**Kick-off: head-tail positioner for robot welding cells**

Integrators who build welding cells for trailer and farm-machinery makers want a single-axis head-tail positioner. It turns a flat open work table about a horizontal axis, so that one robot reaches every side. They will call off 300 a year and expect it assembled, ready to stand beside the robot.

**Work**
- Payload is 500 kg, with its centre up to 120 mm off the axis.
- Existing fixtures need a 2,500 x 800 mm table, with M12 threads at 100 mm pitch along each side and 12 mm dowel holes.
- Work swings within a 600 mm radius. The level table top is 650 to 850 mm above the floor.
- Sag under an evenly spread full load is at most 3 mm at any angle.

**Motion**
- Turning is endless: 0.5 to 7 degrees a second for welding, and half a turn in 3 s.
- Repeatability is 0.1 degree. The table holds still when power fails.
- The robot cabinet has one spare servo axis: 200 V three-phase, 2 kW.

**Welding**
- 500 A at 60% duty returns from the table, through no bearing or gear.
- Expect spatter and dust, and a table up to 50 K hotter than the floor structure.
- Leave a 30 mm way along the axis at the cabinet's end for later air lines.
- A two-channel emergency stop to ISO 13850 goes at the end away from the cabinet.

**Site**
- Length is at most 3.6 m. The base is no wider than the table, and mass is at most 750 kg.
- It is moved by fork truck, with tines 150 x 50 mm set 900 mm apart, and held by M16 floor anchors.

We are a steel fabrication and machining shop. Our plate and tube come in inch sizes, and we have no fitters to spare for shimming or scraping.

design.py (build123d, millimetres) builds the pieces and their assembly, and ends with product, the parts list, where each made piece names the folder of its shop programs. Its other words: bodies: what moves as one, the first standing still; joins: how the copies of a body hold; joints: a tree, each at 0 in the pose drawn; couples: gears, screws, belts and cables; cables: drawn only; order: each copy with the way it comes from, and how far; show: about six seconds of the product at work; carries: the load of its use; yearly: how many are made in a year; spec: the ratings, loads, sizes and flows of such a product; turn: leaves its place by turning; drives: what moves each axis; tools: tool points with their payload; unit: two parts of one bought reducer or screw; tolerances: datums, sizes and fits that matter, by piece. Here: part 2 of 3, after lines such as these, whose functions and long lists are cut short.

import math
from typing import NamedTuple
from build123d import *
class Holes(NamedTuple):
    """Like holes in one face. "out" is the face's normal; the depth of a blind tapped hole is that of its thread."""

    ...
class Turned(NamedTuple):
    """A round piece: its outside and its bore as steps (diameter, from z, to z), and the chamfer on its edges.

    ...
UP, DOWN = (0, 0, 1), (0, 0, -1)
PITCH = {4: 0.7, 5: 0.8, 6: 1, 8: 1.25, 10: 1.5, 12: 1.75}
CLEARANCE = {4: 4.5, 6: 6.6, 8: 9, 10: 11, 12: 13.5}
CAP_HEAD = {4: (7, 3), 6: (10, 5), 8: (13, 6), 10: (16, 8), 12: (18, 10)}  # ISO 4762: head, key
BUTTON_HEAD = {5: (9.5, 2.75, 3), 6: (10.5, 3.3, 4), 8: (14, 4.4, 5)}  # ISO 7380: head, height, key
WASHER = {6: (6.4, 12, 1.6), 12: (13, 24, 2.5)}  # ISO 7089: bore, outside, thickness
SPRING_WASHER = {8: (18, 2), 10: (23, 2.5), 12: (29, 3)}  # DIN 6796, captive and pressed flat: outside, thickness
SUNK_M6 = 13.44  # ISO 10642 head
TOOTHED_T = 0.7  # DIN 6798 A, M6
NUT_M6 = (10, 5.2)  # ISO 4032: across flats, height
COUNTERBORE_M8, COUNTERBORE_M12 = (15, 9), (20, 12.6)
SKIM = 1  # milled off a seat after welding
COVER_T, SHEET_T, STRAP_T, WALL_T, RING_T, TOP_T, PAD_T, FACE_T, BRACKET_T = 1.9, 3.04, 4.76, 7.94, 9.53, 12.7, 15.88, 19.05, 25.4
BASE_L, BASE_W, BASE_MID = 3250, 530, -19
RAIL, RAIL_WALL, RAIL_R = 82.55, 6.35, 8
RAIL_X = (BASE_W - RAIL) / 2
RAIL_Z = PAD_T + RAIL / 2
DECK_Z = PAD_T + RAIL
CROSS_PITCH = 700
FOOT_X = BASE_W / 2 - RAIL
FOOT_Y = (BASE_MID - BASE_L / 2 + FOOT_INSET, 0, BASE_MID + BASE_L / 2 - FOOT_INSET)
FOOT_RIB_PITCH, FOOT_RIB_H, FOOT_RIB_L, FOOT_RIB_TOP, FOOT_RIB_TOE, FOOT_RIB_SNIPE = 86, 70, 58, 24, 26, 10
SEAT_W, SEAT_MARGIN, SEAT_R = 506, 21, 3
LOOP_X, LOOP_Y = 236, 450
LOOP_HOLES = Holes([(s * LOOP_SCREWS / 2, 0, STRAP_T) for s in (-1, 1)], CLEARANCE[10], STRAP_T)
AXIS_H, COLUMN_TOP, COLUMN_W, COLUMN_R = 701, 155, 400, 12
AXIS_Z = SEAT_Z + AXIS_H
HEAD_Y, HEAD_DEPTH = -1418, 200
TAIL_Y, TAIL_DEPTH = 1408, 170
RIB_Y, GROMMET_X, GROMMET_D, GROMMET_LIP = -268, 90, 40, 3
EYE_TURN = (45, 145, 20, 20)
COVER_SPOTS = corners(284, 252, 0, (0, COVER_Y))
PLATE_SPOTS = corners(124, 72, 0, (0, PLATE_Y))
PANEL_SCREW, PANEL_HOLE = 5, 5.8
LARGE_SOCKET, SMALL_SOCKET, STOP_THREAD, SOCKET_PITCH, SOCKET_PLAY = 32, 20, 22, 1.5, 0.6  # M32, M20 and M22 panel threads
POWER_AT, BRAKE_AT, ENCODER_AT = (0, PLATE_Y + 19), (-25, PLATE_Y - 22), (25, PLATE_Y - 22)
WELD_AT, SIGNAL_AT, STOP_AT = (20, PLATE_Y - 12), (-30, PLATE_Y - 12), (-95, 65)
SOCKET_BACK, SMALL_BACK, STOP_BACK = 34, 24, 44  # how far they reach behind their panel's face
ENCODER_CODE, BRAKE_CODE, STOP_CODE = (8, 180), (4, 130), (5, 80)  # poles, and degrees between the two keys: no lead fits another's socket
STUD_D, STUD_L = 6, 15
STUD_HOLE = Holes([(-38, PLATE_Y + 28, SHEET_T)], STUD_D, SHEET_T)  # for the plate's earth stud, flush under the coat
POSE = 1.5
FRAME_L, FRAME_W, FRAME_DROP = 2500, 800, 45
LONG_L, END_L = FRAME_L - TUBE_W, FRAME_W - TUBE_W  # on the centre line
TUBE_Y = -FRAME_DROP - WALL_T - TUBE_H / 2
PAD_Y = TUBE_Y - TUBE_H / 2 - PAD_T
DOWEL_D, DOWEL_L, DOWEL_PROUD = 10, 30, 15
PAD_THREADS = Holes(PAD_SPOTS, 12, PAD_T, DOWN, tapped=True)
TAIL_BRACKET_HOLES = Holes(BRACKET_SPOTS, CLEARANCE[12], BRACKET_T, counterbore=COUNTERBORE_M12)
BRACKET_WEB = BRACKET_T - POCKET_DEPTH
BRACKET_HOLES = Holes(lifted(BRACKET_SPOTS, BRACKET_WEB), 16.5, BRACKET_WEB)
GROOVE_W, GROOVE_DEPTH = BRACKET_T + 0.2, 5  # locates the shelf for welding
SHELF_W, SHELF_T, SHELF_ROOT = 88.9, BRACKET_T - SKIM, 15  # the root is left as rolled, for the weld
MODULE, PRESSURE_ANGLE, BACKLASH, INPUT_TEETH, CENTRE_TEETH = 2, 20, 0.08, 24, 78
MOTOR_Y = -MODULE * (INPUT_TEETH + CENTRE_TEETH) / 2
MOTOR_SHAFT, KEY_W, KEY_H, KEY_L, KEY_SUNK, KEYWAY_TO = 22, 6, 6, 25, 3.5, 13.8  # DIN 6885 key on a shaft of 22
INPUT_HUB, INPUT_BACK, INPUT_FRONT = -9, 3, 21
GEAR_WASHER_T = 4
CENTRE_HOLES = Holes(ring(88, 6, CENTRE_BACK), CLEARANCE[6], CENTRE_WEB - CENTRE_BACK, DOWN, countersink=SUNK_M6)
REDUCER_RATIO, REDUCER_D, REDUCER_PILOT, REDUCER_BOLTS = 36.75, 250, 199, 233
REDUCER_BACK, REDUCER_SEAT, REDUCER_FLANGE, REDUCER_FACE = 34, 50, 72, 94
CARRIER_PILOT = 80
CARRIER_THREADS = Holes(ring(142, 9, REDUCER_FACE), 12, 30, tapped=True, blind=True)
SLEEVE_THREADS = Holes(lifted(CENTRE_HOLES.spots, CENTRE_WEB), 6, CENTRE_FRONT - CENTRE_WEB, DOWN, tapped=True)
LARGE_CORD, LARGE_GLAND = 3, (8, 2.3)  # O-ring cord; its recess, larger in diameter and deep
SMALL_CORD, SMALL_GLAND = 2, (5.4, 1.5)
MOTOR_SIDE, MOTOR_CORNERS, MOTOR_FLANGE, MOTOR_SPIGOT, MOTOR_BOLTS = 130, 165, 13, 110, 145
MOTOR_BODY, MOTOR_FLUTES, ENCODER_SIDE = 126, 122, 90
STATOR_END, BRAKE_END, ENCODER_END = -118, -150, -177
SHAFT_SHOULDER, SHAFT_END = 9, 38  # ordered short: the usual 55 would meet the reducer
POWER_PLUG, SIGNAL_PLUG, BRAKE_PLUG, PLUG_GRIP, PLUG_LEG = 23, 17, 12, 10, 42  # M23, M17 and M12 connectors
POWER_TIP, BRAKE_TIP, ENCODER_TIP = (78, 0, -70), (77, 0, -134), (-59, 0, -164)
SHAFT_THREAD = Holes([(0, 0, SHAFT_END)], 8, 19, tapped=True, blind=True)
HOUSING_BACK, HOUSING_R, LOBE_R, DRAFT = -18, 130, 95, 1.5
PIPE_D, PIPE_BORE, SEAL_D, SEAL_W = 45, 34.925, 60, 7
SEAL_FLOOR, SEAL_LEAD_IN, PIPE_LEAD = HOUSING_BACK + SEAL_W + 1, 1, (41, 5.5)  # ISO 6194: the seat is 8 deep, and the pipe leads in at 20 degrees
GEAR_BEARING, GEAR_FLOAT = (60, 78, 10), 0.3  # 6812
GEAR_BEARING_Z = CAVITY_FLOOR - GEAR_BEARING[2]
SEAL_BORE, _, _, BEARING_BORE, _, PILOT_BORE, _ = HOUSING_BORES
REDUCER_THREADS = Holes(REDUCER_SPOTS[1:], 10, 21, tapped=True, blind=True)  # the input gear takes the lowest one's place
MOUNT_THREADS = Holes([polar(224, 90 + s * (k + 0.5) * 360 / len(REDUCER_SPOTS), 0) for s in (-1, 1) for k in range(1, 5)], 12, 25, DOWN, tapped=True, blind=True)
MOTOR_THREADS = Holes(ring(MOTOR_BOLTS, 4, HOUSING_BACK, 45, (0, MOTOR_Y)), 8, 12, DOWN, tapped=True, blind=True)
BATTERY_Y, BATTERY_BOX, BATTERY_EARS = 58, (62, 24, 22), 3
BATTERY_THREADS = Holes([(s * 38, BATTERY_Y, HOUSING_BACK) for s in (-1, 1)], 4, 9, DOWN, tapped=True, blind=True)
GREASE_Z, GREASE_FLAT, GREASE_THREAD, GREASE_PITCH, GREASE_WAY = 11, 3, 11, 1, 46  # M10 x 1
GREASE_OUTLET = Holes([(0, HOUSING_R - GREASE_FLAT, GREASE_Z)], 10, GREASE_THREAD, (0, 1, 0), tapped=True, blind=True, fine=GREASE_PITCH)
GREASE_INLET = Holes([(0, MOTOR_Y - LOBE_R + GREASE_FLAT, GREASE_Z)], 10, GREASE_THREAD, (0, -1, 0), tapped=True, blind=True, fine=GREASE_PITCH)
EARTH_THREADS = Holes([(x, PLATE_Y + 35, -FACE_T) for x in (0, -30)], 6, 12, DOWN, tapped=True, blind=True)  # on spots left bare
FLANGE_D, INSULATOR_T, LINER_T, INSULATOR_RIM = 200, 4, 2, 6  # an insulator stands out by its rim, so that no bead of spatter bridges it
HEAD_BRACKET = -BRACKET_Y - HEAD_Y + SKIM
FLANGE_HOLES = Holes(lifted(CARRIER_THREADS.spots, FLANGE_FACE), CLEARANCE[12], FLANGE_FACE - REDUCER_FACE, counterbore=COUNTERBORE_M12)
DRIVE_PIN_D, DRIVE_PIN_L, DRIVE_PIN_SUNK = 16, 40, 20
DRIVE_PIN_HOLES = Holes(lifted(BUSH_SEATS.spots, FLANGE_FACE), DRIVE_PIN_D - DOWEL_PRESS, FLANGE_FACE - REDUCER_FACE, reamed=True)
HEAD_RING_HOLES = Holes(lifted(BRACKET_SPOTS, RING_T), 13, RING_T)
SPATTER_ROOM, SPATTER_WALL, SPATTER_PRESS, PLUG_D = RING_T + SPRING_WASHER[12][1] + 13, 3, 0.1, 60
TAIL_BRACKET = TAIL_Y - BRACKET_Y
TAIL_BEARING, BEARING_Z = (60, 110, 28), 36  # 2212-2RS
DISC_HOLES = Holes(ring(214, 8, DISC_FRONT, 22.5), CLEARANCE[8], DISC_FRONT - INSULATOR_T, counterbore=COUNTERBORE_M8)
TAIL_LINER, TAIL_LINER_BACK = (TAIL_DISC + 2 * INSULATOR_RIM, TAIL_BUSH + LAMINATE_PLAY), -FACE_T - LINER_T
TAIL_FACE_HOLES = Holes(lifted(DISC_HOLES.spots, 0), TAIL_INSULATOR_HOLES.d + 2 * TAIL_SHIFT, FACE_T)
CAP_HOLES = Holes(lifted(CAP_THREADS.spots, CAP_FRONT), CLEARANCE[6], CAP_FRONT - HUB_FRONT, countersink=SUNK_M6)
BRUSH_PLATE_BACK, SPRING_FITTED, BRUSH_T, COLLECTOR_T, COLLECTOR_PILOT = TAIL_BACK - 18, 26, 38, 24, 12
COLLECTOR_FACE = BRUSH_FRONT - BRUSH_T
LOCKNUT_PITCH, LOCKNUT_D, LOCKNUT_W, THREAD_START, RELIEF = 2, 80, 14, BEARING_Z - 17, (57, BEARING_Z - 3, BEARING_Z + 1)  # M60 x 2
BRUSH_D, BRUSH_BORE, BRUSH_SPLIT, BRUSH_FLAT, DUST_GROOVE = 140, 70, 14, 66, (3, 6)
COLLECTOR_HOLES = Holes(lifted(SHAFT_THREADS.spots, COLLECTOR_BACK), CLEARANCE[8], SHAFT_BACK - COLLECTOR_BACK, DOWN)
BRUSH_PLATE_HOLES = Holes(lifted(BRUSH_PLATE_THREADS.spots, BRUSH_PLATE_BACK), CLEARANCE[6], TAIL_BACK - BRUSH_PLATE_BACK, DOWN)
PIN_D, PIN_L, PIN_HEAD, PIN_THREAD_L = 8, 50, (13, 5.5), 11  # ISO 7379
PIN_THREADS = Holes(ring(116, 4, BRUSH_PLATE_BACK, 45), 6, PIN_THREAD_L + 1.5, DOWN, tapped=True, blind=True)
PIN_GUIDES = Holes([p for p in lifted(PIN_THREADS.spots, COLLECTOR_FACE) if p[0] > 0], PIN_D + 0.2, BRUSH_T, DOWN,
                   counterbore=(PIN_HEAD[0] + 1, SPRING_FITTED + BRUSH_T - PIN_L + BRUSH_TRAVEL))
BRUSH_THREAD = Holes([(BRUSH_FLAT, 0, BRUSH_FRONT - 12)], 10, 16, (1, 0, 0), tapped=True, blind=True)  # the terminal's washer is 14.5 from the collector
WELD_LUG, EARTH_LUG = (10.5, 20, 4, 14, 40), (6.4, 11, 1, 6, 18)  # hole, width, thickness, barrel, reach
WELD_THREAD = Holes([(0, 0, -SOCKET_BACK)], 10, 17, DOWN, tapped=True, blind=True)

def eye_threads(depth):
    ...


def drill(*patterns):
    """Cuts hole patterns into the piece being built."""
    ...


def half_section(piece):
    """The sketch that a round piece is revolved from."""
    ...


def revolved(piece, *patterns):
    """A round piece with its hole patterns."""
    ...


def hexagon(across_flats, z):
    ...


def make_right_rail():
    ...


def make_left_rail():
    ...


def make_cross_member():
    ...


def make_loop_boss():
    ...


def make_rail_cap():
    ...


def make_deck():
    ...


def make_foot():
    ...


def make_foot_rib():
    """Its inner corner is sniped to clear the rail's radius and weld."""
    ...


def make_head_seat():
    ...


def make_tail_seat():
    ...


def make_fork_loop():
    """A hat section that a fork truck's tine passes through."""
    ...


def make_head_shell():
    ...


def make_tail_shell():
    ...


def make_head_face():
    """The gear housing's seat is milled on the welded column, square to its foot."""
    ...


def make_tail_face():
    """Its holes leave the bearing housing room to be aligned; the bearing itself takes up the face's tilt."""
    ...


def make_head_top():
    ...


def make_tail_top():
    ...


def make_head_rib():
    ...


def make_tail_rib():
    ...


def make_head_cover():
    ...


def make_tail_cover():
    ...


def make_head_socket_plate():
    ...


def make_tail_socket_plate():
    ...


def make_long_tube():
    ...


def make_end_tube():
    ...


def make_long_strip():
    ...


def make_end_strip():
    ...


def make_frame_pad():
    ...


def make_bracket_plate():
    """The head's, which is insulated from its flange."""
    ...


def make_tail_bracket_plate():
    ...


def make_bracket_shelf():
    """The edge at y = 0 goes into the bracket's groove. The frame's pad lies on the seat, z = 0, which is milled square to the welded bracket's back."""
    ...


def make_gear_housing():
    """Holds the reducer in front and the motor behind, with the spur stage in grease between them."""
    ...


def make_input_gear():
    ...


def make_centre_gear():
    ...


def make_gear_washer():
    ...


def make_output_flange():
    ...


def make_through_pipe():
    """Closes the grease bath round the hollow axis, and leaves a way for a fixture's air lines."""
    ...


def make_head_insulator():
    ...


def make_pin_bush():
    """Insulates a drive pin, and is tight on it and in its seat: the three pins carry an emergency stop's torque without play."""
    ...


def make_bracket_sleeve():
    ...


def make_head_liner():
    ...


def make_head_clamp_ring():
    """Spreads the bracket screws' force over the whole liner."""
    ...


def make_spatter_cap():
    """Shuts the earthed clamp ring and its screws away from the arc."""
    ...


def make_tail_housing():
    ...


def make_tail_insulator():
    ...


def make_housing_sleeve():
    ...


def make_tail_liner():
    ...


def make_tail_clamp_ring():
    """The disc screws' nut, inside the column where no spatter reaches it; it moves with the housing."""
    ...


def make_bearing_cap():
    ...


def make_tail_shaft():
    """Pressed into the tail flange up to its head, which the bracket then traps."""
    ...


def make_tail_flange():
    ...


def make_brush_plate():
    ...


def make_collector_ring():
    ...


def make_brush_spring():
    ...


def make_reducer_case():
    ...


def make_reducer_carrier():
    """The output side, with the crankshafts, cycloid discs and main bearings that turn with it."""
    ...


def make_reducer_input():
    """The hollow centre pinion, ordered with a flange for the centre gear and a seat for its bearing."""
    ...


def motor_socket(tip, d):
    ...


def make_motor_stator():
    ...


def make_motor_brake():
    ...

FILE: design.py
def make_motor_encoder():
    with BuildPart() as part:
        with BuildSketch(Plane.XY.offset(BRAKE_END)):
            RectangleRounded(ENCODER_SIDE, ENCODER_SIDE, 20)
        extrude(amount=ENCODER_END - BRAKE_END)
        chamfer(part.edges().group_by(Axis.Z)[0], 2)
        extrude(motor_socket(ENCODER_TIP, SIGNAL_PLUG), 2 * PLUG_GRIP)
        revolve(half_section(Turned([(44, -168, -160), (21, -160, BRAKE_END)], edge=0)), Axis.Z, mode=Mode.SUBTRACT)
    return part.part


def key_outline():
    with BuildSketch(Plane((MOTOR_SHAFT / 2 - KEY_SUNK, 0, (SHAFT_SHOULDER + SHAFT_END) / 2), x_dir=UP, z_dir=(1, 0, 0))) as sketch:
        SlotOverall(KEY_L, KEY_W)
    return sketch.sketch


def make_motor_rotor():
    """Encoder disc, brake disc, magnet drum and keyed shaft."""
    rotor = Turned([(40, -165, -163), (20, -163, -137), (90, -137, -131), (20, -131, -104.95), (70, -104.95, -20.05), (28, -20.05, SHAFT_SHOULDER),
                    (MOTOR_SHAFT - 0.01, SHAFT_SHOULDER, SHAFT_END)])
    with BuildPart() as part:
        revolve(half_section(rotor), Axis.Z)
        extrude(key_outline(), KEY_H, mode=Mode.SUBTRACT)
        drill(SHAFT_THREAD)
    return part.part


def make_key():
    with BuildPart() as part:
        extrude(key_outline(), KEY_H)
    return part.part


def make_plug(d):
    """An angled plug; its origin is the tip of its socket, and its cable leaves toward -y."""
    with BuildPart() as part:
        revolve(half_section(Turned([(d + 5, -PLUG_GRIP, 4), (d, 4, 1.3 * d)], edge=1)), Axis.Z)
        with BuildSketch(Plane.XZ):
            with Locations((0, 0.75 * d)):
                Circle(0.42 * d)
        extrude(amount=PLUG_LEG)
        drill(Holes([(0, 0, -PLUG_GRIP)], d, PLUG_GRIP, DOWN))
    return part.part


def make_bearing_ring(sizes, outer):
    bore, outside, width = sizes
    section, near, far, play = outside - bore, width / 4, 3 * width / 4, 0.03
    shoulder, race, land = outside - 0.3 * section, outside - 0.2 * section, bore + 0.3 * section
    if outer:
        return revolved(Turned([(outside, 0, width)], [(shoulder, 0, near), (race, near, far), (shoulder, far, width)], 0.3))
    return revolved(Turned([(land, 0, near + play), (race - play, near + play, far - play), (land, far - play, width)], [(bore, 0, width)], 0.3))


def make_oil_seal():
    with BuildPart() as part:
        with BuildSketch(Plane.XZ):
            lip, case = PIPE_D / 2 - 0.3, SEAL_D / 2 + 0.1
            Polygon((case, 0), (case, SEAL_W), (case - 1.5, SEAL_W), (case - 1.5, 2), (lip + 3, 2), (lip + 2, SEAL_W - 1), (lip, SEAL_W - 2), (lip + 1.2, 0), align=None)
        revolve(axis=Axis.Z)
    return part.part


def make_o_ring(bore, cord):
    with BuildPart() as part:
        Torus((bore + cord) / 2, cord / 2)
    return part.part


def make_locknut():
    with BuildPart() as part:
        revolve(half_section(Turned([(LOCKNUT_D, 0, LOCKNUT_W - 2), (72, LOCKNUT_W - 2, LOCKNUT_W)], [(TAIL_BEARING[0], 0, LOCKNUT_W)])), Axis.Z)
        with PolarLocations(LOCKNUT_D / 2, 4):
            Box(6, 7, 2 * LOCKNUT_W, mode=Mode.SUBTRACT)
    return part.part


def make_brush_half():
    """Slides on two pins, whose heads keep it when the collector is off; the grooves in its face shed the dust."""
    with BuildPart() as part:
        with BuildSketch(Plane.XY.offset(COLLECTOR_FACE)):
            Circle(BRUSH_D / 2)
            Circle(BRUSH_BORE / 2, mode=Mode.SUBTRACT)
            with Locations((BRUSH_SPLIT / 2, 0)):
                Rectangle(BRUSH_FLAT - BRUSH_SPLIT / 2, BRUSH_D, align=(Align.MIN, Align.CENTER), mode=Mode.INTERSECT)
        extrude(amount=BRUSH_T)
        with Locations((0, 0, COLLECTOR_FACE)), PolarLocations(BRUSH_D / 2, 2, -22.5, 90):
            Box(BRUSH_D, DUST_GROOVE[0], 2 * DUST_GROOVE[1], mode=Mode.SUBTRACT)
        drill(BRUSH_THREAD, PIN_GUIDES)
    return part.part


def make_lug(hole, width, thickness, barrel, reach):
    """A crimped ring lug; its cable leaves toward -y."""
    with BuildPart() as part:
        with BuildSketch():
            with Locations((0, -width / 4)):
                SlotCenterToCenter(width / 2, width, rotation=90)
            Circle(hole / 2, mode=Mode.SUBTRACT)
        extrude(amount=thickness)
        with BuildSketch(Plane.XZ.offset(0.75 * width)):
            with Locations((0, barrel / 2 + 0.2)):
                Circle(barrel / 2)
        extrude(amount=reach - 0.75 * width)
    return part.part


def make_battery_box():
    length, width, height = BATTERY_BOX
    with BuildPart() as part:
        with BuildSketch(Plane.XY.offset(HOUSING_BACK)):
            with Locations((0, BATTERY_Y)):
                RectangleRounded(length, width, 3)
        extrude(amount=-height)
        with BuildSketch(Plane.XY.offset(HOUSING_BACK)):
            with Locations((0, BATTERY_Y)):
                SlotCenterToCenter(2 * BATTERY_THREADS.spots[1][0], width / 2)
        extrude(amount=-BATTERY_EARS)
        drill(Holes(BATTERY_THREADS.spots, CLEARANCE[4], BATTERY_EARS))
    return part.part


def make_power_socket():
    with BuildPart() as part:
        revolve(half_section(Turned([(28, -SOCKET_BACK, -16), (LARGE_SOCKET, -16, 0), (54, 0, 5), (42, 5, 24)])), Axis.Z)
        drill(Holes([(0, 0, 24)], 34, 16))
        with Locations((0, 0, 8)), PolarLocations(10, 4, 45):
            Cylinder(1.5, 12, align=(Align.CENTER, Align.CENTER, Align.MIN))
        with Locations((0, 17, 16)):
            Box(3, 4, 16)
    return part.part


def make_socket_cap():
    """A screwed dust cap, with the loop of its tether above and its tab below."""
    with BuildPart() as part:
        revolve(half_section(Turned([(50, 8, 36)], edge=3)), Axis.Z)
        with Locations((0, 21, 20)):
            Torus(15, 1.5)
        with Locations((0, -28, 31)):
            Box(12, 12, 4)
        drill(Holes([(0, 0, 8)], 42, 16, DOWN))
    return part.part


def coded_socket(poles, key_angle):
    """Flush, with its pins and two keys."""
    with BuildPart() as part:
        revolve(half_section(Turned([(17, -SMALL_BACK, -14), (SMALL_SOCKET, -14, 0), (26, 0, 1.5)])), Axis.Z)
        drill(Holes([(0, 0, 1.5)], 16, 12))
        with Locations((0, 0, -5)), PolarLocations(8, 2, 90, 2 * key_angle):
            Box(3, 2, 12)
        with Locations((0, 0, -7)), PolarLocations(4, poles):
            Cylinder(0.5, 8)
    return part.part


def make_signal_socket():
    return coded_socket(*ENCODER_CODE)


def make_brake_socket():
    return coded_socket(*BRAKE_CODE)


def make_stop_socket():
    return coded_socket(*STOP_CODE)


def make_welding_socket():
    """EN 60974-12, for a pin of 13."""
    with BuildPart() as part:
        revolve(half_section(Turned([(20, -SOCKET_BACK, -16), (LARGE_SOCKET, -16, 0), (44, 0, 14)], edge=1)), Axis.Z)
        drill(Holes([(0, 0, 14)], 13, 24), WELD_THREAD)
    return part.part


def make_stop_button():
    """IEC 60947-5-1, for a hole of 22."""
    return revolved(Turned([(20, -STOP_BACK, -14), (STOP_THREAD, -14, 0), (30, 0, 9), (20, 9, 17), (40, 17, 30)], edge=1.5))


def make_panel_nut(thread, across_flats):
    with BuildPart() as part:
        extrude(hexagon(across_flats, 0), 5)
        Hole(thread / 2)
    return part.part


def make_bore_plug():
    """Closes the spatter cap while no air line uses the through pipe; its ribs are drawn squeezed"""
    barbs = [step for z in (-9, -6, -3) for step in ((PLUG_D - 2, z, z + 1), (PLUG_D + 0.08, z + 1, z + 3))]
    return revolved(Turned([*barbs, (PLUG_D + 4, 0, 1.5)], edge=0.4), Holes([(0, 0, -9)], PLUG_D - 5, 9, DOWN))


def make_grommet():
    lip = GROMMET_D + 2 * GROMMET_LIP
    return revolved(Turned([(lip, -GROMMET_LIP, 0), (GROMMET_D, 0, WALL_T), (lip, WALL_T, WALL_T + GROMMET_LIP)], [(GROMMET_D - 8, -GROMMET_LIP, WALL_T + GROMMET_LIP)], 1))


def make_eyebolt():
    """DIN 580 M10."""
    with BuildPart() as part:
        revolve(half_section(Turned([(10, -17, 0), (25, 0, 6)], edge=0.6)), Axis.Z)
        with Locations((0, 0, 23)):
            Torus(17.5, 4.8, rotation=(90, 0, 0))
    return part.part


def make_grease_nipple():
    """DIN 71412 A, M10 x 1; its taper thread seals, and is drawn straight"""
    with BuildPart() as part:
        revolve(half_section(Turned([(10, -5.5, 0), (4.5, 0, 6.5), (6.5, 6.5, 10.5)], edge=0.6)), Axis.Z)
        extrude(hexagon(11, 0), 3)
        Hole(1)
    return part.part


# ---- Standard parts

def make_cap_screw(d, length):
    head, key = CAP_HEAD[d]
    with BuildPart() as part:
        revolve(half_section(Turned([(d, -length, 0), (head, 0, d)], edge=0)), Axis.Z)
        chamfer(part.edges().group_by(Axis.Z)[0] + part.edges().group_by(Axis.Z)[-1], 0.06 * d)
        extrude(hexagon(key, d), -0.55 * d, mode=Mode.SUBTRACT)
    return part.part


def make_locking_screw(d, length):
    outside, thickness = SPRING_WASHER[d]
    with BuildPart() as part:
        with Locations((0, 0, thickness)):
            add(make_cap_screw(d, length))
        Cylinder(outside / 2, thickness, align=(Align.CENTER, Align.CENTER, Align.MIN))
    return part.part


def make_button_screw(d, length):
    head, height, key = BUTTON_HEAD[d]
    with BuildPart() as part:
        with BuildSketch(Plane.XZ):
            with BuildLine():
                Polyline((0.2 * head, height), (0, height), (0, -length), (d / 2 - 0.6, -length), (d / 2, 0.6 - length), (d / 2, 0), (head / 2, 0), (head / 2, 0.15 * height))
                RadiusArc((0.2 * head, height), (head / 2, 0.15 * height), 0.6 * head)
            make_face()
        revolve(axis=Axis.Z)
        extrude(hexagon(key, height), -0.6 * height, mode=Mode.SUBTRACT)
    return part.part


def make_countersunk_screw(length):
    """ISO 10642 M6."""
    with BuildPart() as part:
        with BuildSketch(Plane.XZ):
            Polygon((0, 0), (0, -length), (2.4, -length), (3, 0.6 - length), (3, 3 - SUNK_M6 / 2), (SUNK_M6 / 2, 0), align=None)
        revolve(axis=Axis.Z)
        extrude(hexagon(4, 0), -2.5, mode=Mode.SUBTRACT)
    return part.part


def make_grease_plug():
    """DIN 906, M10 x 1; its taper thread seals, and is drawn straight"""
    with BuildPart() as part:
        revolve(half_section(Turned([(10, -8, 0)], edge=0.6)), Axis.Z)
        extrude(hexagon(5, 0), -4, mode=Mode.SUBTRACT)
    return part.part


def make_washer(d):
    bore, outside, thickness = WASHER[d]
    return revolved(Turned([(outside, 0, thickness)], [(bore, 0, thickness)], 0))


def make_toothed_washer():
    with BuildPart() as part:
        with BuildSketch():
            Circle(5.5)
            Circle(3.2, mode=Mode.SUBTRACT)
            with PolarLocations(5.5, 12):
                Rectangle(2, 0.6, mode=Mode.SUBTRACT)
        extrude(amount=TOOTHED_T)
    return part.part


def make_brush_pin():
    """A shoulder screw; its origin is the face that it stands on."""
    head, height = PIN_HEAD
    with BuildPart() as part:
        revolve(half_section(Turned([(PIN_THREADS.d, -PIN_THREAD_L, 0), (PIN_D, 0, PIN_L), (head, PIN_L, PIN_L + height)], edge=0.3)), Axis.Z)
        extrude(hexagon(4, PIN_L + height), -3.3, mode=Mode.SUBTRACT)
    return part.part


def make_earth_stud():
    with BuildPart() as part:
        Cylinder(STUD_D / 2, STUD_L, align=(Align.CENTER, Align.CENTER, Align.MIN))
        chamfer(part.edges().group_by(Axis.Z)[-1], STUD_D / 10)
    return part.part


def make_earth_nut():
    with BuildPart() as part:
        extrude(hexagon(NUT_M6[0], 0), NUT_M6[1])
        Hole(STUD_D / 2)
    return part.part


def make_dowel(d, length):
    return revolved(Turned([(d, 0, length)], edge=d / 10))


# ---- Places
HEAD_COLUMN = Location(Plane((0, HEAD_Y, AXIS_Z), x_dir=(-1, 0, 0), z_dir=(0, 1, 0)))
HEAD = HEAD_COLUMN * Pos(0, 0, -SKIM)  # on the milled seat
TAIL = Location(Plane((0, TAIL_Y, AXIS_Z), x_dir=(1, 0, 0), z_dir=(0, -1, 0)))
FLIP, LEVEL = Rot(0, 180, 0), Rot(-90, 0, 0)  # LEVEL lays a plate across a column
HEAD_OUT, TAIL_OUT = HEAD_COLUMN * Pos(0, 0, -HEAD_DEPTH) * FLIP, TAIL * Pos(0, 0, -TAIL_DEPTH) * FLIP
MOTOR = HEAD * Pos(0, MOTOR_Y, HOUSING_BACK)
PINION = HEAD * Pos(0, MOTOR_Y, 0)
FRAME = Pos(0, 0, AXIS_Z) * Rot(0, -POSE, 0)
TURNED = FRAME * Pos(0, 0, -AXIS_Z)
HEAD_HUB, TAIL_HUB_AT = TURNED * HEAD, TURNED * TAIL
BRACKETS = [HEAD_HUB * Pos(0, 0, HEAD_BRACKET), TAIL_HUB_AT * Pos(0, 0, TAIL_BRACKET)]
SHELVES = [at * Pos(0, PAD_Y, BRACKET_T - GROOVE_DEPTH) * Rot(-90, 0, 180) for at in BRACKETS]
FRAME_ENDS = [FRAME * Rot(0, 0, turn) * Pos(0, LONG_L / 2, 0) for turn in (180, 0)]
PADS = [at * Pos(0, 0, PAD_Y) for at in FRAME_ENDS]
FRAME_SIDES = [FRAME * Rot(0, 0, turn) * Pos(0, END_L / 2, 0) for turn in (-90, 90)]
FEET = [Pos(0, y, 0) * Rot(0, 0, turn) * Pos(FOOT_X, 0, 0) for turn in (0, 180) for y in FOOT_Y]
LOOPS = [Pos(sx * LOOP_X, sy * LOOP_Y, DECK_Z) * Rot(0, 0, 90) for sx in (1, -1) for sy in (-1, 1)]
CROSS_Y = [BASE_MID - (BASE_L - RAIL) / 2, HEAD_Y + SEAT_MARGIN, -CROSS_PITCH, 0, CROSS_PITCH, TAIL_Y - SEAT_MARGIN, BASE_MID + (BASE_L - RAIL) / 2]
TOPS = [(at * Pos(0, COLUMN_TOP - TOP_T, 0) * LEVEL, depth) for at, depth in ((HEAD_COLUMN, HEAD_DEPTH), (TAIL, TAIL_DEPTH))]
RIBS = [(at * Pos(0, RIB_Y, 0) * LEVEL, depth) for at, depth in ((HEAD_COLUMN, HEAD_DEPTH), (TAIL, TAIL_DEPTH))]
GROMMETS = [at * Pos(s * GROMMET_X, depth / 2, 0) for at, depth in RIBS for s in (1, -1)]
POWER_SOCKET, BRAKE_SOCKET, ENCODER_SOCKET = (HEAD_OUT * Pos(*at, SHEET_T) for at in (POWER_AT, BRAKE_AT, ENCODER_AT))
WELD_SOCKET, STOP_SOCKET = (TAIL_OUT * Pos(*at, SHEET_T) for at in (WELD_AT, SIGNAL_AT))
STOP_BUTTON = TAIL_OUT * Pos(*STOP_AT, COVER_T)
POWER_PLUG_AT, BRAKE_PLUG_AT, ENCODER_PLUG_AT = (MOTOR * Pos(tip) * Rot(0, math.copysign(90, tip[0]), 0) for tip in (POWER_TIP, BRAKE_TIP, ENCODER_TIP))
BRUSHES = [TAIL, TAIL * Rot(0, 0, 180)]
BRUSH_LUGS = [TAIL * Pos(s * BRUSH_FLAT, 0, BRUSH_THREAD.spots[0][2]) * Rot(0, s * 90, 0) for s in (1, -1)]
LUG_JOINT = WELD_SOCKET * Pos(0, 0, -SOCKET_BACK - WELD_LUG[2]) * Rot(0, 0, 180)
SOCKET_LUGS = [LUG_JOINT, LUG_JOINT * FLIP]
EARTHS = [HEAD_COLUMN * Pos(spot) * FLIP for spot in EARTH_THREADS.spots]
BEHIND_PLATE = Pos(0, 0, -SHEET_T) * FLIP
EARTH_STUD = HEAD_OUT * Pos(STUD_HOLE.spots[0]) * FLIP
STUD_LUG = EARTH_STUD * Pos(0, 0, SHEET_T + TOOTHED_T)
HEAD_LINER_AT = BRACKETS[0] * Pos(0, 0, BRACKET_WEB)
HEAD_RING_AT = HEAD_LINER_AT * Pos(0, 0, LINER_T)


def on(place, holes, rise=0):
    """A place at each hole, with z out of it, this far above its mouth."""
    return [place * Location(Plane(spot, z_dir=holes.out)) * Pos(0, 0, rise) for spot in holes.spots]


def each(places, piece):
    return [place * piece for place in places]


if __name__ == "__main__":
    assembly = Compound(children=[
        Pos(RAIL_X, BASE_MID, RAIL_Z) * Rot(0, 0, 90) * make_right_rail(),  # Right rail-1
        Pos(-RAIL_X, BASE_MID, RAIL_Z) * Rot(0, 0, 90) * make_left_rail(),  # Left rail-1
        *each([Pos(0, y, RAIL_Z) for y in CROSS_Y], make_cross_member()),  # Cross member

        *each([Pos(sx * RAIL_X, BASE_MID + sy * BASE_L / 2, RAIL_Z) * Rot(-sy * 90, 0, 0) for sy in (-1, 1) for sx in (1, -1)], make_rail_cap()),  # Rail cap
        *each(FEET, make_foot()),  # Foot
        *each([at * Pos(RAIL, (s * FOOT_RIB_PITCH + WALL_T) / 2, PAD_T) * Rot(90, 0, 0) for at in FEET for s in (-1, 1)], make_foot_rib()),  # Foot rib
        Pos(0, (HEAD_Y + TAIL_Y) / 2, DECK_Z) * Rot(0, 0, 90) * make_deck(),  # Deck-1
        Pos(0, HEAD_Y - HEAD_DEPTH / 2, DECK_Z) * make_head_seat(),  # Head seat-1
        Pos(0, TAIL_Y + TAIL_DEPTH / 2, DECK_Z) * make_tail_seat(),  # Tail seat-1
        *each([p for at in LOOPS for p in on(at, LOOP_HOLES, -STRAP_T)], make_loop_boss()),  # Loop boss
        *each(LOOPS, make_fork_loop()),  # Fork loop
        *each([p for at in LOOPS for p in on(at, LOOP_HOLES)], make_cap_screw(10, 20)),  # Loop screw

        HEAD_COLUMN * make_head_shell(),  # Head shell-1
        HEAD_COLUMN * make_head_face(),  # Head face-1
        TOPS[0][0] * make_head_top(),  # Head top-1
        RIBS[0][0] * make_head_rib(),  # Head rib-1
        TAIL * make_tail_shell(),  # Tail shell-1
        TAIL * make_tail_face(),  # Tail face-1
        TOPS[1][0] * make_tail_top(),  # Tail top-1
        RIBS[1][0] * make_tail_rib(),  # Tail rib-1
        *each(GROMMETS, make_grommet()),  # Grommet
        *each([Pos(p.position) * Rot(0, 0, turn) for p, turn in zip([p for at, depth in TOPS for p in on(at, eye_threads(depth))], EYE_TURN)], make_eyebolt()),  # Eyebolt
        HEAD_OUT * make_head_cover(),  # Head cover-1
        TAIL_OUT * make_tail_cover(),  # Tail cover-1
        HEAD_OUT * make_head_socket_plate(),  # Head socket plate-1
        TAIL_OUT * make_tail_socket_plate(),  # Tail socket plate-1
        *each([at * Pos(x, y, COVER_T) for at in (HEAD_OUT, TAIL_OUT) for x, y, _ in COVER_SPOTS], make_button_screw(PANEL_SCREW, 10)),  # Cover screw
        *each([at * Pos(x, y, SHEET_T) for at in (HEAD_OUT, TAIL_OUT) for x, y, _ in PLATE_SPOTS], make_button_screw(PANEL_SCREW, 10)),  # Plate screw

        HEAD * make_gear_housing(),  # Gear housing-1
        *each(on(HEAD, MOUNT_THREADS, FACE_T - SKIM), make_cap_screw(12, 40)),  # Housing screw
        HEAD * Pos(0, 0, SEAL_FLOOR - SEAL_W) * make_oil_seal(),  # Oil seal-1
        HEAD * Pos(0, 0, GEAR_BEARING_Z) * make_bearing_ring(GEAR_BEARING, outer=True),  # Gear bearing outer ring-1
        HEAD * Pos(0, 0, GEAR_BEARING_Z) * make_bearing_ring(GEAR_BEARING, outer=False),  # Gear bearing inner ring-1
        on(HEAD, GREASE_OUTLET)[0] * make_grease_plug(),  # Grease plug-1
        on(HEAD, GREASE_INLET)[0] * make_grease_nipple(),  # Grease nipple-1
        HEAD * make_reducer_case(),  # Reducer case-1
        HEAD_HUB * make_reducer_carrier(),  # Reducer carrier-1
        HEAD * make_reducer_input(),  # Reducer input-1
        HEAD * Pos(0, 0, REDUCER_SEAT - LARGE_GLAND[1] / 2) * make_o_ring(REDUCER_PILOT, LARGE_CORD),  # Reducer O-ring-1
        *each(on(HEAD, REDUCER_THREADS, REDUCER_FLANGE - REDUCER_SEAT), make_cap_screw(10, 40)),  # Reducer screw
        HEAD * make_centre_gear(),  # Centre gear-1
        *each(on(HEAD, CENTRE_HOLES), make_countersunk_screw(16)),  # Centre gear screw
        MOTOR * make_motor_stator(),  # Motor stator-1
        MOTOR * make_motor_rotor(),  # Motor rotor-1
        MOTOR * make_motor_brake(),  # Motor brake-1
        MOTOR * make_motor_encoder(),  # Motor encoder-1
        MOTOR * Pos(0, 0, SMALL_GLAND[1] / 2) * make_o_ring(MOTOR_SPIGOT, SMALL_CORD),  # Motor O-ring-1
        *each(on(HEAD, MOTOR_THREADS, MOTOR_FLANGE), make_locking_screw(8, 25)),  # Motor screw
        MOTOR * make_key(),  # Key-1
        PINION * make_input_gear(),  # Input gear-1
        PINION * Pos(0, 0, INPUT_FRONT) * make_gear_washer(),  # Gear washer-1
        PINION * Pos(0, 0, INPUT_FRONT + GEAR_WASHER_T) * make_button_screw(8, 20),  # Input gear screw-1
        HEAD_HUB * make_output_flange(),  # Output flange-1
        HEAD_HUB * make_through_pipe(),  # Through pipe-1
        HEAD_HUB * Pos(0, 0, REDUCER_FACE - SMALL_GLAND[1] / 2) * make_o_ring(CARRIER_PILOT, SMALL_CORD),  # Flange O-ring-1
        *each(on(HEAD_HUB, FLANGE_HOLES, -COUNTERBORE_M12[1]), make_cap_screw(12, 35)),  # Flange screw
        *each(on(HEAD_HUB, DRIVE_PIN_HOLES, -DRIVE_PIN_SUNK), make_dowel(DRIVE_PIN_D, DRIVE_PIN_L)),  # Drive pin
        *each(on(HEAD_HUB, DRIVE_PIN_HOLES), make_pin_bush()),  # Pin bush
        HEAD_HUB * make_head_insulator(),  # Head insulator-1

        TAIL * make_tail_insulator(),  # Tail insulator-1
        TAIL * make_tail_housing(),  # Tail housing-1
        *each(on(TAIL, TAIL_FACE_HOLES), make_housing_sleeve()),  # Housing sleeve
        TAIL * Pos(0, 0, TAIL_LINER_BACK) * make_tail_liner(),  # Tail liner-1
        TAIL * Pos(0, 0, TAIL_LINER_BACK - TOP_T) * make_tail_clamp_ring(),  # Tail clamp ring-1
        *each(on(TAIL, DISC_HOLES, -COUNTERBORE_M8[1]), make_cap_screw(8, 50)),  # Disc screw
        TAIL * Pos(0, 0, BEARING_Z) * make_bearing_ring(TAIL_BEARING, outer=True),  # Tail bearing outer ring-1
        TAIL * Pos(0, 0, BEARING_Z) * make_bearing_ring(TAIL_BEARING, outer=False),  # Tail bearing inner ring-1
        TAIL * make_bearing_cap(),  # Bearing cap-1
        *each(on(TAIL, CAP_HOLES), make_countersunk_screw(20)),  # Cap screw
        TAIL_HUB_AT * make_tail_shaft(),  # Tail shaft-1
        TAIL_HUB_AT * make_tail_flange(),  # Tail flange-1
        TAIL_HUB_AT * Pos(0, 0, BEARING_Z - LOCKNUT_W) * make_locknut(),  # Locknut-1
        TAIL * make_brush_plate(),  # Brush plate-1
        *each(on(TAIL, BRUSH_PLATE_HOLES), make_washer(6)),  # Brush plate washer
        *each(on(TAIL, BRUSH_PLATE_HOLES, WASHER[6][2]), make_cap_screw(6, 30)),  # Brush plate screw
        *each(on(TAIL, PIN_THREADS), make_brush_pin()),  # Brush pin
        *each(on(TAIL, PIN_THREADS), make_brush_spring()),  # Brush spring
        *each(BRUSHES, make_brush_half()),  # Brush half
        TAIL_HUB_AT * make_collector_ring(),  # Collector ring-1
        *each(on(TAIL_HUB_AT, COLLECTOR_HOLES), make_locking_screw(8, 30)),  # Collector screw

        BRACKETS[0] * make_bracket_plate(),  # Bracket plate-1
        BRACKETS[1] * make_tail_bracket_plate(),  # Tail bracket plate-1
        *each(SHELVES, make_bracket_shelf()),  # Bracket shelf
        *each(on(BRACKETS[0], BRACKET_HOLES, -BRACKET_WEB), make_bracket_sleeve()),  # Bracket sleeve
        HEAD_LINER_AT * make_head_liner(),  # Head liner-1
        HEAD_RING_AT * make_head_clamp_ring(),  # Head clamp ring-1
        *each(on(HEAD_RING_AT, HEAD_RING_HOLES), make_locking_screw(12, 50)),  # Head bracket screw
        HEAD_RING_AT * make_spatter_cap(),  # Spatter cap-1
        HEAD_RING_AT * Pos(0, 0, SPATTER_ROOM + SPATTER_WALL) * make_bore_plug(),  # Bore plug-1
        *each(on(BRACKETS[1], TAIL_BRACKET_HOLES, -COUNTERBORE_M12[1]), make_cap_screw(12, 35)),  # Tail bracket screw
        *each([at * Pos(0, 0, TUBE_Y) for at in FRAME_SIDES], make_long_tube()),  # Long tube
        *each([at * Pos(0, 0, TUBE_Y) for at in FRAME_ENDS], make_end_tube()),  # End tube
        *each([at * Pos(0, 0, -FRAME_DROP - WALL_T / 2) for at in FRAME_SIDES], make_long_strip()),  # Long strip
        *each([at * Pos(0, 0, -FRAME_DROP - WALL_T / 2) for at in FRAME_ENDS], make_end_strip()),  # End strip
        *each(PADS, make_frame_pad()),  # Frame pad
        *each([at * Pos(0, 0, -DOWEL_PROUD) for at in PADS], make_dowel(DOWEL_D, DOWEL_L)),  # Frame dowel
        *each([p for at in PADS for p in on(at, PAD_THREADS, SHELF_T)], make_washer(12)),  # Frame washer
        *each([p for at in PADS for p in on(at, PAD_THREADS, SHELF_T + WASHER[12][2])], make_cap_screw(12, 40)),  # Frame screw

        POWER_PLUG_AT * make_plug(POWER_PLUG),  # Power plug-1
        BRAKE_PLUG_AT * make_plug(BRAKE_PLUG),  # Brake plug-1
        ENCODER_PLUG_AT * make_plug(SIGNAL_PLUG),  # Signal plug-1
        HEAD * make_battery_box(),  # Battery box-1
        *each(on(HEAD, BATTERY_THREADS, BATTERY_EARS), make_cap_screw(4, 10)),  # Battery screw
        *each([*EARTHS, STUD_LUG], make_lug(*EARTH_LUG)),  # Earth lug
        *each([*[at * Pos(0, 0, EARTH_LUG[2]) for at in EARTHS], EARTH_STUD * Pos(0, 0, SHEET_T)], make_toothed_washer()),  # Toothed washer
        *each([at * Pos(0, 0, EARTH_LUG[2] + TOOTHED_T) for at in EARTHS], make_button_screw(6, 10)),  # Earth screw
        EARTH_STUD * make_earth_stud(),  # Earth stud-1
        STUD_LUG * Pos(0, 0, EARTH_LUG[2]) * make_washer(6),  # Earth washer-1
        STUD_LUG * Pos(0, 0, EARTH_LUG[2] + WASHER[6][2]) * make_earth_nut(),  # Earth nut-1
        POWER_SOCKET * make_power_socket(),  # Power socket-1
        POWER_SOCKET * make_socket_cap(),  # Socket cap-1
        WELD_SOCKET * make_welding_socket(),  # Welding socket-1
        BRAKE_SOCKET * make_brake_socket(),  # Brake socket-1
        ENCODER_SOCKET * make_signal_socket(),  # Signal socket-1
        STOP_SOCKET * make_stop_socket(),  # Stop socket-1
        *each([at * BEHIND_PLATE for at in (POWER_SOCKET, WELD_SOCKET)], make_panel_nut(LARGE_SOCKET, 41)),  # Large socket nut
        *each([at * BEHIND_PLATE for at in (BRAKE_SOCKET, ENCODER_SOCKET, STOP_SOCKET)], make_panel_nut(SMALL_SOCKET, 24)),  # Small socket nut
        *each(BRUSH_LUGS + SOCKET_LUGS, make_lug(*WELD_LUG)),  # Welding lug
        *each([at * Pos(0, 0, WELD_LUG[2]) for at in BRUSH_LUGS], make_locking_screw(10, 20)),  # Brush lug screw
        SOCKET_LUGS[1] * Pos(0, 0, WELD_LUG[2]) * make_locking_screw(10, 25),  # Socket lug screw-1
        STOP_BUTTON * make_stop_button(),  # Stop button-1
        STOP_BUTTON * Pos(0, 0, -COVER_T) * FLIP * make_panel_nut(STOP_THREAD, 27),  # Stop button nut-1
    ])


# ---- The product
GREY, YELLOW, BLACK, LAMINATE = "#c6c8c5 paint", "#e59d12 paint", "blackened steel", "#c9cdbd plastic"
S235, C45, GEAR_STEEL, PHENOLIC = "mild steel S235", "steel C45", "case-hardening steel 16MnCr5", "phenolic laminate"
MOTOR_UNIT = "AC servo motor 130 frame, 200 V 2 kW 2000 rpm 9.55 N m, with short sealed shaft 22 x 38, thermal protector, 24 V brake and absolute encoder"
REDUCER_UNIT = "hollow cycloidal reducer RV-100C, 36.75:1, 980 N m, with centre pinion"
RATIO = REDUCER_RATIO * CENTRE_TEETH / INPUT_TEETH
MOTOR_TORQUE, MOTOR_RPM, EFFICIENCY, REDUCER_PEAK, PAYLOAD, PAYLOAD_OFFSET = 9.55, 2000, 0.8, 2450, 500, 120


def point(place, x=0, y=0, z=0):
    return [round(v, 3) for v in (place * Pos(x, y, z)).position]


def way(place, x=0, y=0, z=0):
    return [round(v, 6) for v in (place * Pos(x, y, z)).position - place.position]


def made(material, finish, *names):
    return {name: {"folder": name.lower().replace(" ", "_"), "material": material, "finish": finish} for name in names}


def bought(name, finish, material, grams, *threads):
    return {"bought": name, "finish": finish, "material": material, "grams": grams, **({"threads": list(threads)} if threads else {})}


def standard(name, finish=BLACK):
    return {"bought": name, "finish": finish}


def thread(male, d, pitch, z0, z1):
    return {"male": male, "d": d, "pitch": pitch, "from": [0, 0, z0], "to": [0, 0, z1]}


def locking_screw(d, length, grams):
    return bought(f"socket cap screw M{d}x{length} with captive conical spring washer", "zinc steel", "steel", grams, thread(True, d, PITCH[d], 0, SPRING_WASHER[d][1] - length))


def tapped(holes):
    return [{"male": False, "d": holes.d, "pitch": holes.pitch, "from": list(p), "to": list(Vector(p) - Vector(holes.out) * holes.depth)} for p in holes.spots]


def socket_thread(tip, d):
    return {"male": True, "d": d, "pitch": 1, "from": list(tip), "to": [tip[0] - math.copysign(PLUG_GRIP + 2, tip[0]), *tip[1:]]}


def names(piece, last, first=1):
    return [f"{piece}-{k}" for k in range(first, last + 1)]


def put(copies, direction=None, travel=40):
    step = {"put": [copies] if isinstance(copies, str) else copies}
    return {**step, "from": list(direction), "travel": travel} if direction else step


def group(name, *steps):
    return {"group": name, "steps": list(steps)}


def via(place, x, y, z, *direction):
    return ["base", point(place, x, y, z), way(place, *direction)]


def down_through(grommet, aside=0):
    return [via(grommet, aside, 0, z, *DOWN) for z in (WALL_T + 12, -12)]


def from_plug(place, d):
    return via(place, 0, -PLUG_LEG, 0.75 * d, 0, -1, 0)


def at_lug(place, lug, leaving):
    return via(place, 0, -lug[4], lug[3] / 2, 0, -1 if leaving else 1, 0)


def coded(poles, key_angle):
    return bought(f"flush panel connector M20, {poles} poles, keys coded {key_angle} degrees, 60 V 3 A", "black plastic", "PA6", 20, thread(True, SMALL_SOCKET, SOCKET_PITCH, 0, -14))


def column_steps(end, place):
    inward = way(place, z=1)
    return group(f"{end} column", put(f"{end} shell-1"), put(f"{end} rib-1", inward, 200), put(f"{end} top-1", inward, 200), put(f"{end} face-1", inward), put(f"{end} seat-1", DOWN))


TO_TAIL, TO_HEAD, FRAME_UP = [0, 1, 0], [0, -1, 0], way(FRAME, z=1)
RAILS = ["Right rail-1", "Left rail-1"]
BRACKET_PLATES = ["Bracket plate-1", "Tail bracket plate-1"]
FRAME_WELDMENT = [*names("Long tube", 2), *names("End tube", 2), *names("Long strip", 2), *names("End strip", 2), *names("Frame pad", 2)]

product = {
    "name": "Head-tail frame welding positioner",
    "yearly": 300,
    "pieces": {
        **made(S235, GREY, "Right rail", "Left rail", "Cross member", "Rail cap", "Loop boss", "Foot", "Foot rib", "Deck", "Head seat", "Tail seat",
               "Head shell", "Head face", "Head top", "Head rib", "Tail shell", "Tail face", "Tail top", "Tail rib"),
        **made(S235, YELLOW, "Fork loop", "Head cover", "Tail cover", "Head socket plate", "Tail socket plate", "Long tube", "End tube", "Frame pad"),
        **made(S235, "steel", "Long strip", "End strip"),
        **made(S235, BLACK, "Bracket plate", "Tail bracket plate", "Bracket shelf", "Head clamp ring", "Tail clamp ring"),
        **made("cast iron", "black paint", "Gear housing"),
        **made(GEAR_STEEL, "steel", "Input gear", "Centre gear"),
        **made(C45, BLACK, "Gear washer", "Output flange", "Through pipe", "Tail housing", "Bearing cap", "Tail shaft", "Tail flange"),
        **made(PHENOLIC, LAMINATE, "Pin bush", "Bracket sleeve", "Head liner", "Tail insulator", "Housing sleeve", "Tail liner", "Brush plate"),
        **made(PHENOLIC, "black plastic", "Head insulator", "Spatter cap"),
        **made("brass C360", "brass", "Collector ring"),
        **made("stainless steel 304", "stainless steel", "Brush spring"),
        "Reducer case": bought(REDUCER_UNIT, BLACK, "steel", 7500),
        "Reducer carrier": bought(REDUCER_UNIT, BLACK, "steel", 10800, *tapped(CARRIER_THREADS)),
        "Reducer input": bought(REDUCER_UNIT, "steel", "steel", 1200, *tapped(SLEEVE_THREADS)),
        "Motor stator": bought(MOTOR_UNIT, "black paint", "aluminium", 4700, socket_thread(POWER_TIP, POWER_PLUG)),
        "Motor rotor": bought(MOTOR_UNIT, "steel", "steel", 2000, *tapped(SHAFT_THREAD)),
        "Motor brake": bought(MOTOR_UNIT, "black paint", "steel", 1450, socket_thread(BRAKE_TIP, BRAKE_PLUG)),
        "Motor encoder": bought(MOTOR_UNIT, "#a82820 plastic", "aluminium", 250, socket_thread(ENCODER_TIP, SIGNAL_PLUG)),
        "Gear bearing outer ring": bought("ball bearing 6812, 60 x 78 x 10", "steel", "steel", 55),
        "Gear bearing inner ring": bought("ball bearing 6812, 60 x 78 x 10", "steel", "steel", 50),
        "Tail bearing outer ring": bought("sealed self-aligning ball bearing 2212-2RS, 60 x 110 x 28", "steel", "steel", 450),
        "Tail bearing inner ring": bought("sealed self-aligning ball bearing 2212-2RS, 60 x 110 x 28", "steel", "steel", 650),
        "Locknut": bought("self-locking shaft nut KMK 12, M60x2", "zinc steel", "steel", 210, thread(False, TAIL_BEARING[0], LOCKNUT_PITCH, 0, LOCKNUT_W)),
        "Oil seal": bought("radial shaft seal 45 x 60 x 7", "black rubber", "rubber NBR", 12),
        "Reducer O-ring": {**standard("ORING 199x3", "black rubber"), "material": "rubber NBR"},
        "Motor O-ring": {**standard("ORING 110x2", "black rubber"), "material": "rubber NBR"},
        "Flange O-ring": {**standard("ORING 80x2", "black rubber"), "material": "rubber NBR"},
        "Key": bought("parallel key DIN 6885 A 6x6x25", "steel", "steel", 7),
        "Grease nipple": bought("grease nipple DIN 71412 A M10x1", "zinc steel", "steel", 7, thread(True, 10, GREASE_PITCH, 0, -5.5)),
        "Grease plug": bought("taper pipe plug DIN 906 M10x1", "zinc steel", "steel", 4, thread(True, 10, GREASE_PITCH, 0, -8)),
        "Brush half": bought("copper-graphite earthing brush, half ring 140 x 70 x 38, 250 A, with M10 insert", "#5a3d30 plastic", "copper graphite", 800, *tapped(BRUSH_THREAD)),
        "Welding lug": bought("copper cable lug 35 mm2 M10", "copper", "copper", 30),
        "Earth lug": bought("ring cable lug 4 mm2 M6", "copper", "copper", 3),
        "Toothed washer": bought("toothed lock washer DIN 6798 A M6", "zinc steel", "spring steel", 0.4),
        "Motor screw": locking_screw(8, 25, 18),
        "Collector screw": locking_screw(8, 30, 20),
        "Head bracket screw": locking_screw(12, 50, 72),
        "Brush lug screw": locking_screw(10, 20, 31),
        "Socket lug screw": locking_screw(10, 25, 34),
        "Power plug": bought("angled motor plug M23, 4 poles, 630 V 30 A", "zinc", "zinc", 120, thread(False, POWER_PLUG, 1, -PLUG_GRIP, 0)),
        "Brake plug": bought("angled plug M12, 4 poles, 60 V 4 A", "zinc", "zinc", 30, thread(False, BRAKE_PLUG, 1, -PLUG_GRIP, 0)),
        "Signal plug": bought("angled signal plug M17, 9 poles, 60 V 3.6 A", "zinc", "zinc", 55, thread(False, SIGNAL_PLUG, 1, -PLUG_GRIP, 0)),
        "Power socket": bought("panel connector M32, 3 poles and earth, 500 V 32 A", "black plastic", "PA6", 90, thread(True, LARGE_SOCKET, SOCKET_PITCH, 0, -16), thread(True, 42, 2, 24, 6)),
        "Socket cap": bought("dust cap M42 with tether", "black plastic", "PA6", 25, thread(False, 42, 2, 8, 24)),
        "Signal socket": coded(*ENCODER_CODE),
        "Brake socket": coded(*BRAKE_CODE),
        "Stop socket": coded(*STOP_CODE),
        "Welding socket": bought("insulated welding panel socket 70 mm2, 500 A", "black plastic", "brass", 170, thread(True, LARGE_SOCKET, SOCKET_PITCH, 0, -16), *tapped(WELD_THREAD)),
        "Large socket nut": bought("panel locknut M32x1.5", "brass", "brass", 25, thread(False, LARGE_SOCKET, SOCKET_PITCH, 0, 5)),
        "Small socket nut": bought("panel locknut M20x1.5", "brass", "brass", 8, thread(False, SMALL_SOCKET, SOCKET_PITCH, 0, 5)),
        "Stop button": bought("emergency stop button 22 mm, two opening contacts, 24 V 3 A", "#c0281e plastic", "PA6", 45, thread(True, STOP_THREAD, SOCKET_PITCH, 0, -14)),
        "Stop button nut": bought("panel locknut M22x1.5", "black plastic", "PA6", 3, thread(False, STOP_THREAD, SOCKET_PITCH, 0, 5)),
        "Battery box": bought("encoder battery box with 3.6 V primary cell", "black plastic", "ABS", 40),
        "Bore plug": bought("ribbed blanking plug 60", "black plastic", "PA6", 9),
        "Grommet": bought("slit open grommet 40 x 32", "black rubber", "rubber EPDM", 9),
        "Eyebolt": bought("eyebolt DIN 580 M10", "#d8dad8 paint", "steel", 110, thread(True, 10, PITCH[10], 0, -17)),
        **{name: standard(size) for name, size in {
            "Loop screw": "ISO4762 M10x20", "Housing screw": "ISO4762 M12x40", "Reducer screw": "ISO4762 M10x40", "Centre gear screw": "ISO10642 M6x16",
            "Input gear screw": "ISO7380 M8x20", "Flange screw": "ISO4762 M12x35", "Disc screw": "ISO4762 M8x50",
            "Cap screw": "ISO10642 M6x20", "Brush plate screw": "ISO4762 M6x30",
            "Tail bracket screw": "ISO4762 M12x35", "Frame screw": "ISO4762 M12x40", "Battery screw": "ISO4762 M4x10",
            "Brush plate washer": "ISO7089 M6", "Frame washer": "ISO7089 M12"}.items()},
        **{name: standard(size, "zinc steel") for name, size in {
            "Cover screw": "ISO7380 M5x10", "Plate screw": "ISO7380 M5x10", "Earth screw": "ISO7380 M6x10",
            "Earth stud": f"STUD M{STUD_D}x{STUD_L}", "Earth washer": "ISO7089 M6", "Earth nut": "ISO4032 M6"}.items()},
        "Drive pin": bought("hardened dowel pin ISO 8734 16x40", "steel", "steel", 62),
        "Brush pin": bought("shoulder screw ISO 7379 8x50 M6", "stainless steel", "stainless steel 304", 27, thread(True, PIN_THREADS.d, PIN_THREADS.pitch, 0, -PIN_THREAD_L)),
        "Frame dowel": standard("ISO2338 10x30", "steel"),
    },
    "bodies": {
        "base": RAILS,
        "frame": [*FRAME_WELDMENT, *names("Frame screw", 8), *names("Frame washer", 8), *names("Frame dowel", 2),
                  *BRACKET_PLATES, *names("Bracket shelf", 2), *names("Tail bracket screw", 6),
                  *names("Bracket sleeve", 6), "Head liner-1", "Head clamp ring-1", *names("Head bracket screw", 6), "Spatter cap-1",
                  "Head insulator-1", "Output flange-1", "Through pipe-1", "Flange O-ring-1", *names("Flange screw", 9), "Reducer carrier-1",
                  *names("Drive pin", 3), *names("Pin bush", 3), "Bore plug-1",
                  "Tail flange-1", "Tail shaft-1", "Tail bearing inner ring-1", "Locknut-1", "Collector ring-1", *names("Collector screw", 4)],
        "centre gear": ["Reducer input-1", "Centre gear-1", *names("Centre gear screw", 6), "Gear bearing inner ring-1"],
        "motor rotor": ["Motor rotor-1", "Key-1", "Input gear-1", "Gear washer-1", "Input gear screw-1"],
    },
    "joins": [
        # MAG welds; those that show on the columns and the frame, and those under the loops, are ground flush; deck, seats and strips are stitched
        *[[member, rail, "weld"] for member in names("Cross member", len(CROSS_Y)) for rail in RAILS],
        *[[cap, RAILS[k % 2], "weld"] for k, cap in enumerate(names("Rail cap", 4))],
        *[[boss, RAILS[k // 4], "weld"] for k, boss in enumerate(names("Loop boss", 8))],
        *[[foot, RAILS[k // 3], "weld"] for k, foot in enumerate(names("Foot", 6))],
        *[[rib, other, "weld"] for k, rib in enumerate(names("Foot rib", 12)) for other in (f"Foot-{k // 2 + 1}", RAILS[k // 6])],
        *[[lid, rail, "weld"] for lid in ("Deck-1", "Head seat-1", "Tail seat-1") for rail in RAILS],
        *[[f"{end} {a}-1", f"{end} {b}-1", "weld"] for end in ("Head", "Tail")
          for a, b in (("rib", "shell"), ("top", "shell"), ("face", "shell"), ("face", "top"), ("shell", "seat"), ("face", "seat"))],
        *[[long, end, "weld"] for long in names("Long tube", 2) for end in names("End tube", 2)],
        *[[f"{a}-{k}", f"{b}-{k}", "weld"] for k in (1, 2) for a, b in (("Long strip", "Long tube"), ("End strip", "End tube"), ("Frame pad", "End tube"))],
        *[[shelf, bracket, "weld"] for shelf, bracket in zip(names("Bracket shelf", 2), BRACKET_PLATES)],  # fillets of 8, above and below
        # The brush pins, and screws without a spring washer that turn with the gears or the frame, are set with threadlocker, which is not listed
        ["Oil seal-1", "Gear housing-1", "press"],
        ["Gear bearing inner ring-1", "Reducer input-1", "press"],
        ["Through pipe-1", "Output flange-1", "press"],
        *[[pin, "Output flange-1", "press"] for pin in names("Drive pin", 3)],
        *[[f"Pin bush-{k}", other, "press"] for k in (1, 2, 3) for other in ("Bracket plate-1", f"Drive pin-{k}")],
        ["Spatter cap-1", "Bracket plate-1", "press"],
        ["Bore plug-1", "Spatter cap-1", "press"],
        ["Tail shaft-1", "Tail flange-1", "press"],
        ["Tail bearing inner ring-1", "Tail shaft-1", "press"],
        ["Earth stud-1", "Head socket plate-1", "press"],
        *[[f"Frame dowel-{k}", f"Frame pad-{k}", "press"] for k in (1, 2)],
    ],
    "tolerances": {"Gear housing": {"features": [{"at": [0, 0, sum(PILOT_BORE[1:]) / 2], "d": REDUCER_PILOT, "size": "H7"}]}},  # centres the reducer on its pinion's bearing
    "joints": [  # the frame turns without end: the brush carries the current, and no cable crosses the joint
        {"name": "turn", "type": "hinge", "on": "base", "moves": "frame", "at": point(HEAD, z=REDUCER_FLANGE), "axis": TO_TAIL},
        {"name": "centre gear", "type": "hinge", "on": "base", "moves": "centre gear", "at": point(HEAD), "axis": TO_TAIL},
        {"name": "motor rotor", "type": "hinge", "on": "base", "moves": "motor rotor", "at": point(MOTOR), "axis": TO_TAIL},
    ],
    "couples": [
        {"follows": "centre gear", "drive": "turn", "ratio": REDUCER_RATIO, "between": ["Reducer input-1", "Reducer carrier-1"], "unit": True},
        {"follows": "motor rotor", "drive": "centre gear", "ratio": -CENTRE_TEETH / INPUT_TEETH, "between": ["Input gear-1", "Centre gear-1"]},
    ],
    "drives": [{"joint": "turn", "by": ["Motor stator-1", "Motor rotor-1"], "rated": int(MOTOR_TORQUE * RATIO * EFFICIENCY), "peak": REDUCER_PEAK,
                "speed": int(6 * MOTOR_RPM / RATIO), "brake": True}],
    "tools": [{"on": "Long strip-1", "at": point(FRAME, z=PAYLOAD_OFFSET), "payload_kg": PAYLOAD}],  # the work's centre; it is bolted to all four strips
    "carries": [{"on": names("Long strip", 2), "newtons": round(PAYLOAD * 9.81)}],
